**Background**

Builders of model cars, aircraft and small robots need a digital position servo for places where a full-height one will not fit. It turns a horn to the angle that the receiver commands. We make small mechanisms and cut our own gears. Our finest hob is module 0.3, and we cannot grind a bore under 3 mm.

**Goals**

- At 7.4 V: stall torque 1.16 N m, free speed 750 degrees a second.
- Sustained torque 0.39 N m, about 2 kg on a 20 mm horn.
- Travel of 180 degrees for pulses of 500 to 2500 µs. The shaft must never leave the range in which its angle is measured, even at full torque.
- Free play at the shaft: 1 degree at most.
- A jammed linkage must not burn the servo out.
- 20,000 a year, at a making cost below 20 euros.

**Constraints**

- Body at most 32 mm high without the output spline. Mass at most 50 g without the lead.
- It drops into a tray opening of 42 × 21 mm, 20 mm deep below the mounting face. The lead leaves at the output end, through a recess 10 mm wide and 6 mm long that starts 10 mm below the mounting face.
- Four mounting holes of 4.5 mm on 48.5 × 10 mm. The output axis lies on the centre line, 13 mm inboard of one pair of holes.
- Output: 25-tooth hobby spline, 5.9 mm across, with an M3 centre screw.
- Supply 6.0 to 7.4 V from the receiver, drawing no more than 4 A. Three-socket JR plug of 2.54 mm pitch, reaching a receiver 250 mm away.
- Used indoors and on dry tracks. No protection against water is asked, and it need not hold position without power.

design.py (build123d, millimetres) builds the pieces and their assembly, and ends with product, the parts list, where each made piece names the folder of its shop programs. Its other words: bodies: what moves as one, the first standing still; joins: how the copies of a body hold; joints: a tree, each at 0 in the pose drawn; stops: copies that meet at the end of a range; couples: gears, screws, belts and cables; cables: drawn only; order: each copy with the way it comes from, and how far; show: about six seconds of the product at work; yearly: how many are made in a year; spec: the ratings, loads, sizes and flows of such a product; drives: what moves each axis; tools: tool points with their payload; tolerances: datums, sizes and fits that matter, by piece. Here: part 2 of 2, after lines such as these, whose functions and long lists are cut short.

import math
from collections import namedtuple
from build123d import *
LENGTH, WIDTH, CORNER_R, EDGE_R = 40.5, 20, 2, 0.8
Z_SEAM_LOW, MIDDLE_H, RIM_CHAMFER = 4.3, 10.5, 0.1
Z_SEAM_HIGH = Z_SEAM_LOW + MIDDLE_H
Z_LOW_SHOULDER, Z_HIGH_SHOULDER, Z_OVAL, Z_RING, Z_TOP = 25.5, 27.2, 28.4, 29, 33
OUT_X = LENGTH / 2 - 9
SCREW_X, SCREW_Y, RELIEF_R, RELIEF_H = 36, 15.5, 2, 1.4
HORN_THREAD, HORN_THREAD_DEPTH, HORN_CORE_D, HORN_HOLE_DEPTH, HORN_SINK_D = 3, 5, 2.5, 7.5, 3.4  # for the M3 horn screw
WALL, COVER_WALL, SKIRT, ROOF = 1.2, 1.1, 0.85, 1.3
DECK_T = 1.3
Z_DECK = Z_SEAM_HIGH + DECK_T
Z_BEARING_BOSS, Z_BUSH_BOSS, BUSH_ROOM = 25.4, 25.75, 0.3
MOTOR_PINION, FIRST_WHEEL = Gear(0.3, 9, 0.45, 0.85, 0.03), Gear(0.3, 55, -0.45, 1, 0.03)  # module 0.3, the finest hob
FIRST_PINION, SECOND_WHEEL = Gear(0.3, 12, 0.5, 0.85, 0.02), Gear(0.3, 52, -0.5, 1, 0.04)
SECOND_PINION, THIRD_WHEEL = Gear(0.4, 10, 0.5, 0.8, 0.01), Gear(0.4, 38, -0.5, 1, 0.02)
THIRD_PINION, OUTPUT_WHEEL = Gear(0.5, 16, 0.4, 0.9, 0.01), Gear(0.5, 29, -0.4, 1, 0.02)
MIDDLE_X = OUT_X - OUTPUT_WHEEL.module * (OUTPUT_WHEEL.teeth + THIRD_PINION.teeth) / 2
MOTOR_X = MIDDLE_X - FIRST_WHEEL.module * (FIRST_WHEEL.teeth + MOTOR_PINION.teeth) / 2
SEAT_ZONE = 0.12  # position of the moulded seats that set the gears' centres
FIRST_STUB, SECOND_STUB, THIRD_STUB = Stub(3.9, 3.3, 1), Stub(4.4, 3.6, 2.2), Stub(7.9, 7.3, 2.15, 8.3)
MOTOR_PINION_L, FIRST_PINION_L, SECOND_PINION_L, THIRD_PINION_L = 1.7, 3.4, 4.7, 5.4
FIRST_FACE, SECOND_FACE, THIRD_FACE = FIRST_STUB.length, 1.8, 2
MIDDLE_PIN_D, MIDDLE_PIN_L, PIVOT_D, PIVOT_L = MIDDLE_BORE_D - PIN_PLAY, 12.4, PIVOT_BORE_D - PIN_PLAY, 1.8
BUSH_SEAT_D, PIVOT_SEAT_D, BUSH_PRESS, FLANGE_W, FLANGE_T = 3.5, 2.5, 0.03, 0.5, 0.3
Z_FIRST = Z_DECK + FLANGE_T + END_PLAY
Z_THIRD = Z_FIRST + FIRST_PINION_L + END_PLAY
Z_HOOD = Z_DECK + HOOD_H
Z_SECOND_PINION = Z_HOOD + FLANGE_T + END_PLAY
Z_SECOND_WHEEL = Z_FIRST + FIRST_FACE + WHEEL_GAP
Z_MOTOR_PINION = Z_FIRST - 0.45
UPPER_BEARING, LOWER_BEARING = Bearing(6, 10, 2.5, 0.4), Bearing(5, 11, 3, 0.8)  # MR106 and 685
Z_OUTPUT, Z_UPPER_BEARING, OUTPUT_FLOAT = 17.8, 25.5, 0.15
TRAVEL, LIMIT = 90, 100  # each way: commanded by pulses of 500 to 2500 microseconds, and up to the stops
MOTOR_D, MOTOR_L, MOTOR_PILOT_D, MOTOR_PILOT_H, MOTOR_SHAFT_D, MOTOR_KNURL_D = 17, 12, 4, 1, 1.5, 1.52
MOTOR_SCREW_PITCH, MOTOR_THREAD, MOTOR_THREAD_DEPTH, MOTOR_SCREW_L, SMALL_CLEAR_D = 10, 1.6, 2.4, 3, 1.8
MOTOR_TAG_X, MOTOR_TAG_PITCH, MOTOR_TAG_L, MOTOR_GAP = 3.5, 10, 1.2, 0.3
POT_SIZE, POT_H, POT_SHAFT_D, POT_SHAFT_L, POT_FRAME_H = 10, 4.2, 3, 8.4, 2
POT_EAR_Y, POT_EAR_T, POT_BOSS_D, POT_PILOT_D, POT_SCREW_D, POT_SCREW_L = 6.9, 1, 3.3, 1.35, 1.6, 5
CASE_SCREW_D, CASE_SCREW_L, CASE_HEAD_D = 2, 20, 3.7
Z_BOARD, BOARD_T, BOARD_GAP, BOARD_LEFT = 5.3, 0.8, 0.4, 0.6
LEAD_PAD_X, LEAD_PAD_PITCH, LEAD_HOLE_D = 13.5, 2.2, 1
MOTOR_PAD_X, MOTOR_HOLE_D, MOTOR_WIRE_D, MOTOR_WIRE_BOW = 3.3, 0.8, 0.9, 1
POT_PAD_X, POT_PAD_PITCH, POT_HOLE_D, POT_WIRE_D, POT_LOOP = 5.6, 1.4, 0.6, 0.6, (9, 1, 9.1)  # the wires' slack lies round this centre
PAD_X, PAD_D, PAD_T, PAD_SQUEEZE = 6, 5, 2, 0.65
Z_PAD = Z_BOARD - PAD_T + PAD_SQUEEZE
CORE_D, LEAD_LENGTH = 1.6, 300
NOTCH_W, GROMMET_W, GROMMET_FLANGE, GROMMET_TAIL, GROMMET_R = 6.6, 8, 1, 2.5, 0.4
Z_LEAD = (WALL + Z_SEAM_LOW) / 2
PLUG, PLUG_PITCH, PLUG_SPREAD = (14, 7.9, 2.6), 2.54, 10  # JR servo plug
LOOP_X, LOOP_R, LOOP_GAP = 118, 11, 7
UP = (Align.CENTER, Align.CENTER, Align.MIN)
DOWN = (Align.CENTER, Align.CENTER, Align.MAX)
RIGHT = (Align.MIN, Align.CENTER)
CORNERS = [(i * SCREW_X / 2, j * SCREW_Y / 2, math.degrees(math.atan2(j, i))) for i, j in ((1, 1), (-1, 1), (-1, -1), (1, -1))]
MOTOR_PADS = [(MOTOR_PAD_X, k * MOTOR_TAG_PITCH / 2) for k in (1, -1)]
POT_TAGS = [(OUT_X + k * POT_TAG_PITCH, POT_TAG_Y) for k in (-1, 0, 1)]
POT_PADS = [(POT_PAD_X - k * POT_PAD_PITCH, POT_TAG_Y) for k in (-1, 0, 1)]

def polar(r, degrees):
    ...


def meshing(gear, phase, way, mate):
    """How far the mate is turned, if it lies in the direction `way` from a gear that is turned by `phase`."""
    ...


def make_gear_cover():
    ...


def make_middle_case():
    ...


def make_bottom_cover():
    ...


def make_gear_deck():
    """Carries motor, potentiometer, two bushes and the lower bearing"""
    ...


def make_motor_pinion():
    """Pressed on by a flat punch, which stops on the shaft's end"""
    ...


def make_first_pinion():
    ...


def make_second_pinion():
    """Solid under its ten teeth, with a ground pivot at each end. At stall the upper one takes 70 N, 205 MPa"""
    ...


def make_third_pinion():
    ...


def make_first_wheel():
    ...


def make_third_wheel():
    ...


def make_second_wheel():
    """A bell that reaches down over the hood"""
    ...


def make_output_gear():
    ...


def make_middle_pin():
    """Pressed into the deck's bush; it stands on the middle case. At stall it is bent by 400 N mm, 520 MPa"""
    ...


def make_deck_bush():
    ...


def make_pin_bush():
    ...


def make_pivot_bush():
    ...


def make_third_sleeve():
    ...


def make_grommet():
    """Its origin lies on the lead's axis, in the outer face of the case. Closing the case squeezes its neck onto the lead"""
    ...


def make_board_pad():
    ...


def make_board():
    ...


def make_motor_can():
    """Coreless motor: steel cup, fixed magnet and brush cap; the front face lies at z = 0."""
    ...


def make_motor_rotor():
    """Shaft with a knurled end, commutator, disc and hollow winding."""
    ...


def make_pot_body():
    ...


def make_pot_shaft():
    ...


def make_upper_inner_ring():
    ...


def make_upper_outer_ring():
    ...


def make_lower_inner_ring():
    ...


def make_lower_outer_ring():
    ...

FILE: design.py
def pan_screw(d, length, head_d, head_h):
    with BuildPart() as screw:
        Cylinder(d / 2, length, align=DOWN)
        chamfer(screw.edges().group_by(Axis.Z)[0], 0.15 * d)
        Cylinder(head_d / 2, head_h, align=UP)
        fillet(screw.edges().group_by(Axis.Z)[-1], 0.45 * head_h)
        with Locations((0, 0, head_h)), PolarLocations(0, 2, angular_range=180):
            Box(0.55 * head_d, 0.25 * d, 0.65 * head_h, align=DOWN, mode=Mode.SUBTRACT)
    return screw.part


def make_case_screw():
    return pan_screw(CASE_SCREW_D, CASE_SCREW_L, CASE_HEAD_D, RELIEF_H)


def make_motor_screw():
    return pan_screw(MOTOR_THREAD, MOTOR_SCREW_L, 3.2, 1.3)


def make_pot_screw():
    return pan_screw(POT_SCREW_D, POT_SCREW_L, 3, 1.1)


def make_plug():
    """The cores enter at x = 0; two bevelled edges key it."""
    length, width, height = PLUG
    with BuildPart() as plug:
        Box(length, width, height, align=(*RIGHT, Align.MIN))
        chamfer(plug.edges().filter_by(Axis.X).group_by(Axis.Z)[0], 0.6)
        for x, size, depth in ((0, CORE_D + 0.2, 2), (length, 0.9, -6)):
            with BuildSketch(Plane.YZ.offset(x)):
                with Locations((0, height / 2)), GridLocations(PLUG_PITCH, 0, 3, 1):
                    Rectangle(size, size)
            extrude(amount=depth, mode=Mode.SUBTRACT)
        with Locations((length * 0.6, 0, height)), GridLocations(0, PLUG_PITCH, 1, 3):
            Box(2.5, 1.5, 0.4, align=DOWN, mode=Mode.SUBTRACT)
    return plug.part


# ---------------------------------------------------------------- places
THIRD_PHASE = meshing(OUTPUT_WHEEL, 0, 180, THIRD_PINION)
SECOND_PHASE = meshing(THIRD_WHEEL, THIRD_PHASE, 180, SECOND_PINION)
FIRST_PHASE = meshing(SECOND_WHEEL, SECOND_PHASE, 0, FIRST_PINION)
MOTOR_PHASE = meshing(FIRST_WHEEL, FIRST_PHASE, 180, MOTOR_PINION)


def on_axis(x, z, phase=0, upside_down=False):
    return Location((x, 0, z), (0, 0, phase)) * Rot(180 * upside_down, 0, 0)


def lead_run():
    lying = CORE_D / 2
    run = [(LENGTH / 2 - WALL - GROMMET_FLANGE, 0, Z_LEAD, 0), (LENGTH / 2 + GROMMET_FLANGE + GROMMET_TAIL, 0, Z_LEAD, 0), (55, -0.2, 1.3, 0), (LOOP_X, 1.5, lying, 0)]
    left, right = (LOOP_R * math.pi / 4, 45), (LOOP_R * math.pi / 4, -45)
    side = (LEAD_LENGTH - (LOOP_X - LENGTH / 2) - 12 * left[0] - 2 * LOOP_R - LOOP_GAP - PLUG_SPREAD) / 4
    legs = [left] * 2 + [(side, 0)] + [right] * 4 + [(2 * side + 2 * LOOP_R + LOOP_GAP, 0)] + [right] * 4 + [(side, 0)] + [left] * 2
    for length, turn in legs:
        x, y, _, heading = run[-1]
        chord = length * (math.sin(math.radians(turn / 2)) / math.radians(turn / 2) if turn else 1)
        dx, dy = polar(chord, heading + turn / 2)
        run.append((x + dx, y + dy, lying, heading + turn))
    return run


LEAD = lead_run()
PLUG_PLACE = Location((*LEAD[-1][:2], 0), (0, 0, LEAD[-1][3])) * Pos(PLUG_SPREAD, 0, 0)

if __name__ == "__main__":
    case_screw, motor_screw, pivot_bush = make_case_screw(), make_motor_screw(), make_pivot_bush()
    assembly = Compound(children=[
        Location() * make_gear_cover(),  # Gear cover-1
        Pos(0, 0, Z_SEAM_LOW) * make_middle_case(),  # Middle case-1
        Location() * make_bottom_cover(),  # Bottom cover-1
        Location() * make_gear_deck(),  # Gear deck-1
        on_axis(OUT_X, Z_OUTPUT) * make_output_gear(),  # Output gear-1
        on_axis(OUT_X, Z_UPPER_BEARING) * make_upper_inner_ring(),  # Upper bearing inner ring-1
        on_axis(OUT_X, Z_UPPER_BEARING) * make_upper_outer_ring(),  # Upper bearing outer ring-1
        on_axis(OUT_X, Z_OUTPUT) * make_lower_inner_ring(),  # Lower bearing inner ring-1
        on_axis(OUT_X, Z_OUTPUT) * make_lower_outer_ring(),  # Lower bearing outer ring-1
        on_axis(MIDDLE_X, Z_THIRD, THIRD_PHASE) * make_third_pinion(),  # Third pinion-1
        on_axis(MIDDLE_X, Z_THIRD + THIRD_PINION_L - THIRD_STUB.length + THIRD_FACE, THIRD_PHASE, True) * make_third_wheel(),  # Third wheel-1
        on_axis(MIDDLE_X, Z_THIRD) * make_third_sleeve(),  # Third sleeve-1
        on_axis(MOTOR_X, Z_SECOND_PINION + SECOND_PINION_L + PIVOT_L, SECOND_PHASE, True) * make_second_pinion(),  # Second pinion-1
        on_axis(MOTOR_X, Z_SECOND_WHEEL, SECOND_PHASE) * make_second_wheel(),  # Second wheel-1
        on_axis(MIDDLE_X, Z_FIRST + FIRST_PINION_L, FIRST_PHASE, True) * make_first_pinion(),  # First pinion-1
        on_axis(MIDDLE_X, Z_FIRST, FIRST_PHASE) * make_first_wheel(),  # First wheel-1
        on_axis(MOTOR_X, Z_MOTOR_PINION, MOTOR_PHASE) * make_motor_pinion(),  # Motor pinion-1
        on_axis(MIDDLE_X, Z_SEAM_HIGH) * make_middle_pin(),  # Middle pin-1
        on_axis(MIDDLE_X, Z_DECK + FLANGE_T, 0, True) * make_deck_bush(),  # Deck bush-1
        on_axis(MIDDLE_X, Z_BUSH_BOSS - FLANGE_T) * make_pin_bush(),  # Pin bush-1
        on_axis(MOTOR_X, Z_BUSH_BOSS - FLANGE_T) * pivot_bush,  # Pivot bush-1
        on_axis(MOTOR_X, Z_HOOD + FLANGE_T, 0, True) * pivot_bush,  # Pivot bush-2
        on_axis(MOTOR_X, Z_SEAM_HIGH) * make_motor_can(),  # Motor can-1
        on_axis(MOTOR_X, Z_SEAM_HIGH) * make_motor_rotor(),  # Motor rotor-1
        *[Pos(MOTOR_X, side * MOTOR_SCREW_PITCH / 2, Z_DECK) * motor_screw for side in (1, -1)],  # Motor screw
        on_axis(OUT_X, Z_SEAM_HIGH) * make_pot_body(),  # Potentiometer body-1
        on_axis(OUT_X, Z_SEAM_HIGH) * make_pot_shaft(),  # Potentiometer shaft-1
        Location((OUT_X, POT_EAR_Y, Z_SEAM_HIGH - POT_H), (180, 0, 0)) * make_pot_screw(),  # Potentiometer screw-1
        Pos(0, 0, Z_BOARD) * make_board(),  # Control board-1
        Pos(PAD_X, 0, Z_PAD) * make_board_pad(),  # Board pad-1
        Pos(LENGTH / 2, 0, Z_LEAD) * make_grommet(),  # Grommet-1
        *[Location((x, y, RELIEF_H), (180, 0, 0)) * case_screw for x, y, _ in CORNERS],  # Case screw
        PLUG_PLACE * make_plug(),  # Plug-1
    ])


# ---------------------------------------------------------------- product
def lead_core(k, colour):
    """One core of the lead, from its hole in the board to its socket in the plug; k counts from the middle toward +y."""
    rise = Vector(0.5, 0, -0.85)
    through = [["case", [LEAD_PAD_X, k * LEAD_PAD_PITCH, Z_BOARD], list(rise)]]
    for x, y, z, heading in LEAD:
        dx, dy = polar(k * CORE_D, heading + 90)
        through.append(["case", [x + dx, y + dy, z], [*polar(1, heading), 0]])
    socket = (PLUG_PLACE * Pos(2, k * PLUG_PITCH, PLUG[2] / 2)).position
    return {"d": CORE_D, "finish": colour + " plastic", "through": through + [["case", list(socket), [*polar(1, LEAD[-1][3]), 0]]]}


def motor_wire(pad, colour):
    """From a tag of the motor, in a slack bow along the floor, and up into the board."""
    x_tag, z = MOTOR_X + MOTOR_TAG_X + 0.15, Z_SEAM_HIGH - MOTOR_L - MOTOR_TAG_L + MOTOR_WIRE_D / 2
    x_bend, y_bow = pad[0] - (Z_BOARD - z), pad[1] - math.copysign(MOTOR_WIRE_BOW, pad[1])
    return {"d": MOTOR_WIRE_D, "finish": colour + " plastic", "through": [
        ["case", [x_tag, pad[1], z], [1, math.copysign(0.6, -pad[1]), 0]], ["case", [(x_tag + x_bend) / 2, y_bow, z], [1, 0, 0]],
        ["case", [x_bend, pad[1], z], [1, math.copysign(0.4, pad[1]), 0]], ["case", [*pad, Z_BOARD], [0, 0, 1]]]}


def pot_wire(tag, pad, colour):
    """From a tag of the potentiometer, in a loop under it, and down into the board: 24 to 33 long."""
    (x, y, z), r = POT_LOOP, POT_LOOP[0] - pad[0]
    loop = [["case", [x + polar(r, at)[0], y + polar(r, at)[1], z], [*polar(1, at + 90), 0]] for at in (0, 90, 180)]
    return {"d": POT_WIRE_D, "finish": colour + " plastic", "through": [
        ["case", [*tag, Z_SEAM_HIGH - POT_H - POT_WIRE_D / 2], [0, 1, 0]], *loop,
        ["case", [pad[0], pad[1] + z - Z_BOARD - BOARD_T, z], [0, -1, 0]], ["case", [*pad, Z_BOARD + BOARD_T], [0, 0, -1]]]}


def thread(male, d, pitch, start, depth):
    return {"male": male, "d": d, "pitch": pitch, "from": list(start), "to": [start[0], start[1], start[2] - depth]}


def hinge(name, x, z, **more):
    return {"name": name, "type": "hinge", "on": "case", "moves": name, "at": [x, 0, z], "axis": [0, 0, 1], **more}


def seats(face, middle_z, *others):
    """The tolerances of a moulding that sets gear centres: its other seats (x, z) are placed from the middle pin's."""
    places = [[x, 0, z] for x, z in ((MIDDLE_X, middle_z), *others)]
    return {"datums": [[*face, Z_SEAM_HIGH], places[0]], "features": [{"at": place, "position": SEAT_ZONE} for place in places]}


def put(*copies, way=(0, 0, 1), travel=20):
    return {"put": list(copies), "from": list(way), "travel": travel}


BELOW = (0, 0, -1)
NYLON = {"material": "PA6-GF30", "finish": "black plastic"}
BRASS = {"material": "brass C360", "finish": "brass"}
BRONZE = {"material": "phosphor bronze", "finish": "bronze"}
CASE_STEEL = {"material": "case-hardening steel 16MnCr5", "finish": "steel"}
TOUGH_STEEL = {"material": "alloy steel 42CrMo4", "finish": "steel"}
PIN_STEEL = {"material": "bearing steel 100Cr6", "finish": "steel"}
MOTOR = {"bought": "coreless DC motor 17 x 12, 7.4 V, 25000 rpm, 1.86 ohm, stall 11.2 mN m at 4.0 A, shaft 1.5 with knurled end", "material": "steel"}
POT = {"bought": "servo potentiometer 10 mm, 5k linear, 220 deg, shaft 3 with a split blade", "material": "PBT-GF30", "finish": "black plastic"}
MR106 = {"bought": "ball bearing MR106, 6 x 10 x 2.5, open, clearance MC5", "material": "bearing steel 100Cr6", "finish": "steel"}
B685 = {"bought": "ball bearing 685, 5 x 11 x 3, open, clearance MC5", "material": "bearing steel 100Cr6", "finish": "steel"}
STALL_NM, SPEED = 1.16, 750  # at 7.4 V: 9.8 mN m, held by the controller at 3.5 A, x 182.4 x 0.65 = 1.16, and 25000 rpm / 182.4 = 822 degrees a second before gear drag

product = {
    "name": "Digital low-profile RC servo",
    "yearly": 20000,
    "pieces": {
        "Gear cover": {"folder": "gear_cover", **NYLON},
        "Middle case": {"folder": "middle_case", "material": "aluminium 6063-T6", "finish": "#77858a anodised aluminium"},
        "Bottom cover": {"folder": "bottom_cover", **NYLON},
        "Gear deck": {"folder": "gear_deck", **NYLON},
        "Output gear": {"folder": "output_gear", **CASE_STEEL, "finish": "nickel",
                        "threads": [thread(False, HORN_THREAD, 0.5, (0, 0, Z_TOP - Z_OUTPUT), HORN_THREAD_DEPTH)]},
        "Third pinion": {"folder": "third_pinion", **CASE_STEEL},
        "Third wheel": {"folder": "third_wheel", **CASE_STEEL},
        "Second pinion": {"folder": "second_pinion", **CASE_STEEL},
        "Second wheel": {"folder": "second_wheel", **TOUGH_STEEL},
        "Third sleeve": {"folder": "third_sleeve", **BRONZE},
        "First pinion": {"folder": "first_pinion", **TOUGH_STEEL},
        "First wheel": {"folder": "first_wheel", "material": "aluminium 7075-T6", "finish": "aluminium"},
        "Motor pinion": {"folder": "motor_pinion", **BRASS},
        "Middle pin": {"folder": "middle_pin", **PIN_STEEL},
        "Deck bush": {"folder": "deck_bush", **BRASS},
        "Pin bush": {"folder": "pin_bush", **BRASS},
        "Pivot bush": {"folder": "pivot_bush", **BRONZE},
        "Control board": {"folder": "control_board", "material": "FR4", "finish": "green plastic"},
        "Board pad": {"folder": "board_pad", "material": "foam", "finish": "dark grey foam"},
        "Grommet": {"folder": "grommet", "material": "rubber NBR", "finish": "black rubber"},
        "Motor can": {**MOTOR, "finish": "zinc steel", "grams": 10.5,
                      "threads": [thread(False, MOTOR_THREAD, 0.35, (0, side * MOTOR_SCREW_PITCH / 2, 0), MOTOR_THREAD_DEPTH) for side in (1, -1)]},
        "Motor rotor": {**MOTOR, "finish": "copper", "grams": 1.5},
        "Potentiometer body": {**POT, "grams": 1},
        "Potentiometer shaft": {**POT, "grams": 0.1},
        "Upper bearing inner ring": {**MR106, "grams": 0.15},
        "Upper bearing outer ring": {**MR106, "grams": 0.4},
        "Lower bearing inner ring": {**B685, "grams": 0.35},
        "Lower bearing outer ring": {**B685, "grams": 0.85},
        "Case screw": {"bought": "thread-forming screw for plastics 2 x 20, pan head, cross recess", "material": "steel", "finish": "blackened steel", "grams": 0.5,
                       "threads": [thread(True, CASE_SCREW_D, -0.6, (0, 0, 0), CASE_SCREW_L)]},
        "Potentiometer screw": {"bought": "thread-forming screw for plastics 1.6 x 5, pan head, cross recess", "material": "steel", "finish": "zinc steel", "grams": 0.1,
                                "threads": [thread(True, POT_SCREW_D, -0.5, (0, 0, 0), POT_SCREW_L)]},
        "Motor screw": {"bought": "ISO7045 M1.6x3"},  # set with thread locker
        "Plug": {"bought": "JR servo plug, 7.4 V supply and signal, 3 crimped sockets at 2.54 mm", "material": "PA6", "finish": "black plastic", "grams": 0.5},
    },
    "bodies": {
        "case": ["Middle case-1"],
        "output": ["Output gear-1", "Upper bearing inner ring-1", "Lower bearing outer ring-1", "Potentiometer shaft-1"],
        "third gear": ["Third pinion-1", "Third wheel-1", "Third sleeve-1"],
        "second gear": ["Second pinion-1", "Second wheel-1"],
        "first gear": ["First pinion-1", "First wheel-1"],
        "rotor": ["Motor rotor-1", "Motor pinion-1"],
    },
    # The output gear slides into both bearings and is shut in by the cover, so it comes out by hand.
    # The motor is bonded in its seat, which carries its heat off and ties the middle case to the deck.
    "joins": [
        ["First wheel-1", "First pinion-1", "press"], ["Second wheel-1", "Second pinion-1", "press"], ["Third wheel-1", "Third pinion-1", "press"],
        ["Third sleeve-1", "Third pinion-1", "press"], ["Motor pinion-1", "Motor rotor-1", "press"],
        ["Lower bearing inner ring-1", "Gear deck-1", "press"], ["Upper bearing outer ring-1", "Gear cover-1", "press"],
        ["Deck bush-1", "Gear deck-1", "press"], ["Pin bush-1", "Gear cover-1", "press"], ["Pivot bush-1", "Gear cover-1", "press"],
        ["Middle pin-1", "Deck bush-1", "press"], ["Pivot bush-2", "Gear deck-1", "press"], ["Gear deck-1", "Gear cover-1", "press"],
        ["Motor can-1", "Middle case-1", "glue"], ["Board pad-1", "Bottom cover-1", "glue"],
    ],
    "joints": [
        hinge("output", OUT_X, Z_UPPER_BEARING, range=[-TRAVEL, TRAVEL]),
        hinge("third gear", MIDDLE_X, Z_THIRD + THIRD_PINION_L / 2),
        hinge("second gear", MOTOR_X, Z_SECOND_PINION + SECOND_PINION_L / 2),
        hinge("first gear", MIDDLE_X, Z_FIRST + FIRST_PINION_L / 2),
        hinge("rotor", MOTOR_X, Z_SEAM_HIGH),
    ],
    "stops": [{"joint": "output", "at": end, "between": ["Output gear-1", "Gear cover-1"]} for end in (-LIMIT, LIMIT)],
    "couples": [
        {"follows": "third gear", "drive": "output", "ratio": -OUTPUT_WHEEL.teeth / THIRD_PINION.teeth, "between": ["Third pinion-1", "Output gear-1"]},
        {"follows": "second gear", "drive": "third gear", "ratio": -THIRD_WHEEL.teeth / SECOND_PINION.teeth, "between": ["Second pinion-1", "Third wheel-1"]},
        {"follows": "first gear", "drive": "second gear", "ratio": -SECOND_WHEEL.teeth / FIRST_PINION.teeth, "between": ["First pinion-1", "Second wheel-1"]},
        {"follows": "rotor", "drive": "first gear", "ratio": -FIRST_WHEEL.teeth / MOTOR_PINION.teeth, "between": ["Motor pinion-1", "First wheel-1"]},
    ],
    "drives": [{"joint": "output", "by": ["Motor can-1", "Motor rotor-1"], "rated": round(STALL_NM / 3, 2), "peak": STALL_NM, "speed": SPEED, "brake": False}],
    # The payload is a third of the stall force on a 20 mm horn; as no horn is fitted, it stands on the spline
    "tools": [{"on": "Output gear-1", "at": [OUT_X, 0, Z_TOP], "payload_kg": 2}],
    # Supply: 6.0 to 7.4 V from the receiver, 3.5 A at stall, by the red and brown cores (22 AWG) to J1; the orange core brings the pulse.
    # Logic: 3.3 V, 10 mA, from the regulator U2, for the controller U1 and the potentiometer.
    # Motor: H-bridge Q1 to Q4 (5 A, 25 V or more), by two wires (24 AWG) from J2 and J3. Four interlocked lines drive, brake or free it.
    # U1 brakes before it reverses, and reads the shunt R6. It holds stall to 3.5 A, cuts off above 3.9 A and sums the winding's heat:
    # at 80 K of rise, which is 2 s of stall, it folds back to the 1.2 A of the rated torque.
    # Potentiometer: three stranded wires (30 AWG) to J4, its wiper to U1's converter.
    # Each wire is soldered on the face opposite to the one it enters, while the board is still outside; the motor's tags come last.
    # There is no holding brake, fan or stop button: removing the supply stops the drive.
    "cables": [
        lead_core(1, "#5a3526"), lead_core(0, "#d0201c"), lead_core(-1, "#f08a1c"),
        *[motor_wire(pad, colour) for pad, colour in zip(MOTOR_PADS, ("red", "black"))],
        *[pot_wire(*wire) for wire in zip(POT_TAGS, POT_PADS, ("red", "white", "black"))],
    ],
    "order": [
        # A reamer goes through the first and the third gear once more when they have been pressed together.
        {"group": "first gear", "steps": [{"put": ["First pinion-1"]}, put("First wheel-1", way=BELOW)]},
        {"group": "second gear", "steps": [{"put": ["Second pinion-1"]}, put("Second wheel-1", way=BELOW)]},
        {"group": "third gear", "steps": [{"put": ["Third pinion-1"]}, put("Third sleeve-1", way=BELOW), put("Third wheel-1")]},
        {"group": "cover", "steps": [{"put": ["Gear cover-1"]}, put("Pin bush-1", "Pivot bush-1", way=BELOW),
                                     put("Upper bearing outer ring-1", "Upper bearing inner ring-1", way=BELOW)]},
        {"group": "bottom", "steps": [{"put": ["Bottom cover-1"]}, put("Board pad-1")]},
        # The middle pin is pressed in through the first gear at once, so nothing on the deck is loose. The potentiometer comes with its wires on.
        {"group": "deck", "steps": [{"put": ["Gear deck-1"]}, put("Deck bush-1", "Pivot bush-2"), put("@first gear", way=(0, -1, 0)), put("Middle pin-1"),
                                    put("Lower bearing outer ring-1", "Lower bearing inner ring-1"),
                                    put("Potentiometer body-1", "Potentiometer shaft-1", way=BELOW), put("Potentiometer screw-1", way=BELOW)]},
        {"group": "drive", "steps": [{"put": ["Motor can-1", "Motor rotor-1"]}, put("Motor pinion-1"), put("@deck"), put("Motor screw-1", "Motor screw-2")]},
        # From above, with the middle case in a nest. Teeth and pins are greased; the output gear goes on with the potentiometer at its centre.
        {"put": ["Middle case-1"]},
        put("@drive"),
        put("@second gear"),
        put("Output gear-1"),
        put("@third gear"),
        put("@cover"),
        # The cover grips the deck's ribs, and the servo is turned over once.
        put("Control board-1", way=BELOW),
        # The lead comes with its plug crimped on, and is threaded through the grommet before it is soldered; only its two fittings are listed
        put("Grommet-1", way=BELOW),
        put("Plug-1"),
        put("@bottom", way=BELOW),
        put(*[f"Case screw-{k}" for k in (1, 2, 3, 4)], way=BELOW, travel=25),
    ],
    "show": [{"move": {"output": 80}, "seconds": 1.2}, {"move": {"output": -80}, "seconds": 2}, {"move": {"output": 45}, "seconds": 1.2},
             {"move": {"output": -20}, "seconds": 0.8}, {"move": {"output": 0}, "seconds": 0.8}],
    # The core pins of these seats are corrected after the first shots, until the centres lie in the middle of their zones.
    "tolerances": {
        "Gear cover": seats((0, (WIDTH - SKIRT / 2) / 2), Z_BUSH_BOSS + DECK_T / 2,
                            (MOTOR_X, Z_BUSH_BOSS + DECK_T / 2), (OUT_X, Z_UPPER_BEARING + UPPER_BEARING.width / 2)),
        "Gear deck": seats((MIDDLE_X, WIDTH / 4), Z_DECK - DECK_T / 2,
                           (MOTOR_X, Z_DECK - DECK_T / 2), (MOTOR_X, Z_HOOD - DECK_T / 2), (OUT_X, Z_OUTPUT + LOWER_BEARING.width / 2)),
    },
    "spec": {
        "grams": 45, "volts": 7.4,
        "size": [None, WIDTH, Z_TOP],
        "mates": [["Output gear-1", "M3"]],
        "loads": [{"joint": "output", "newton_metres": STALL_NM}],
    },
}
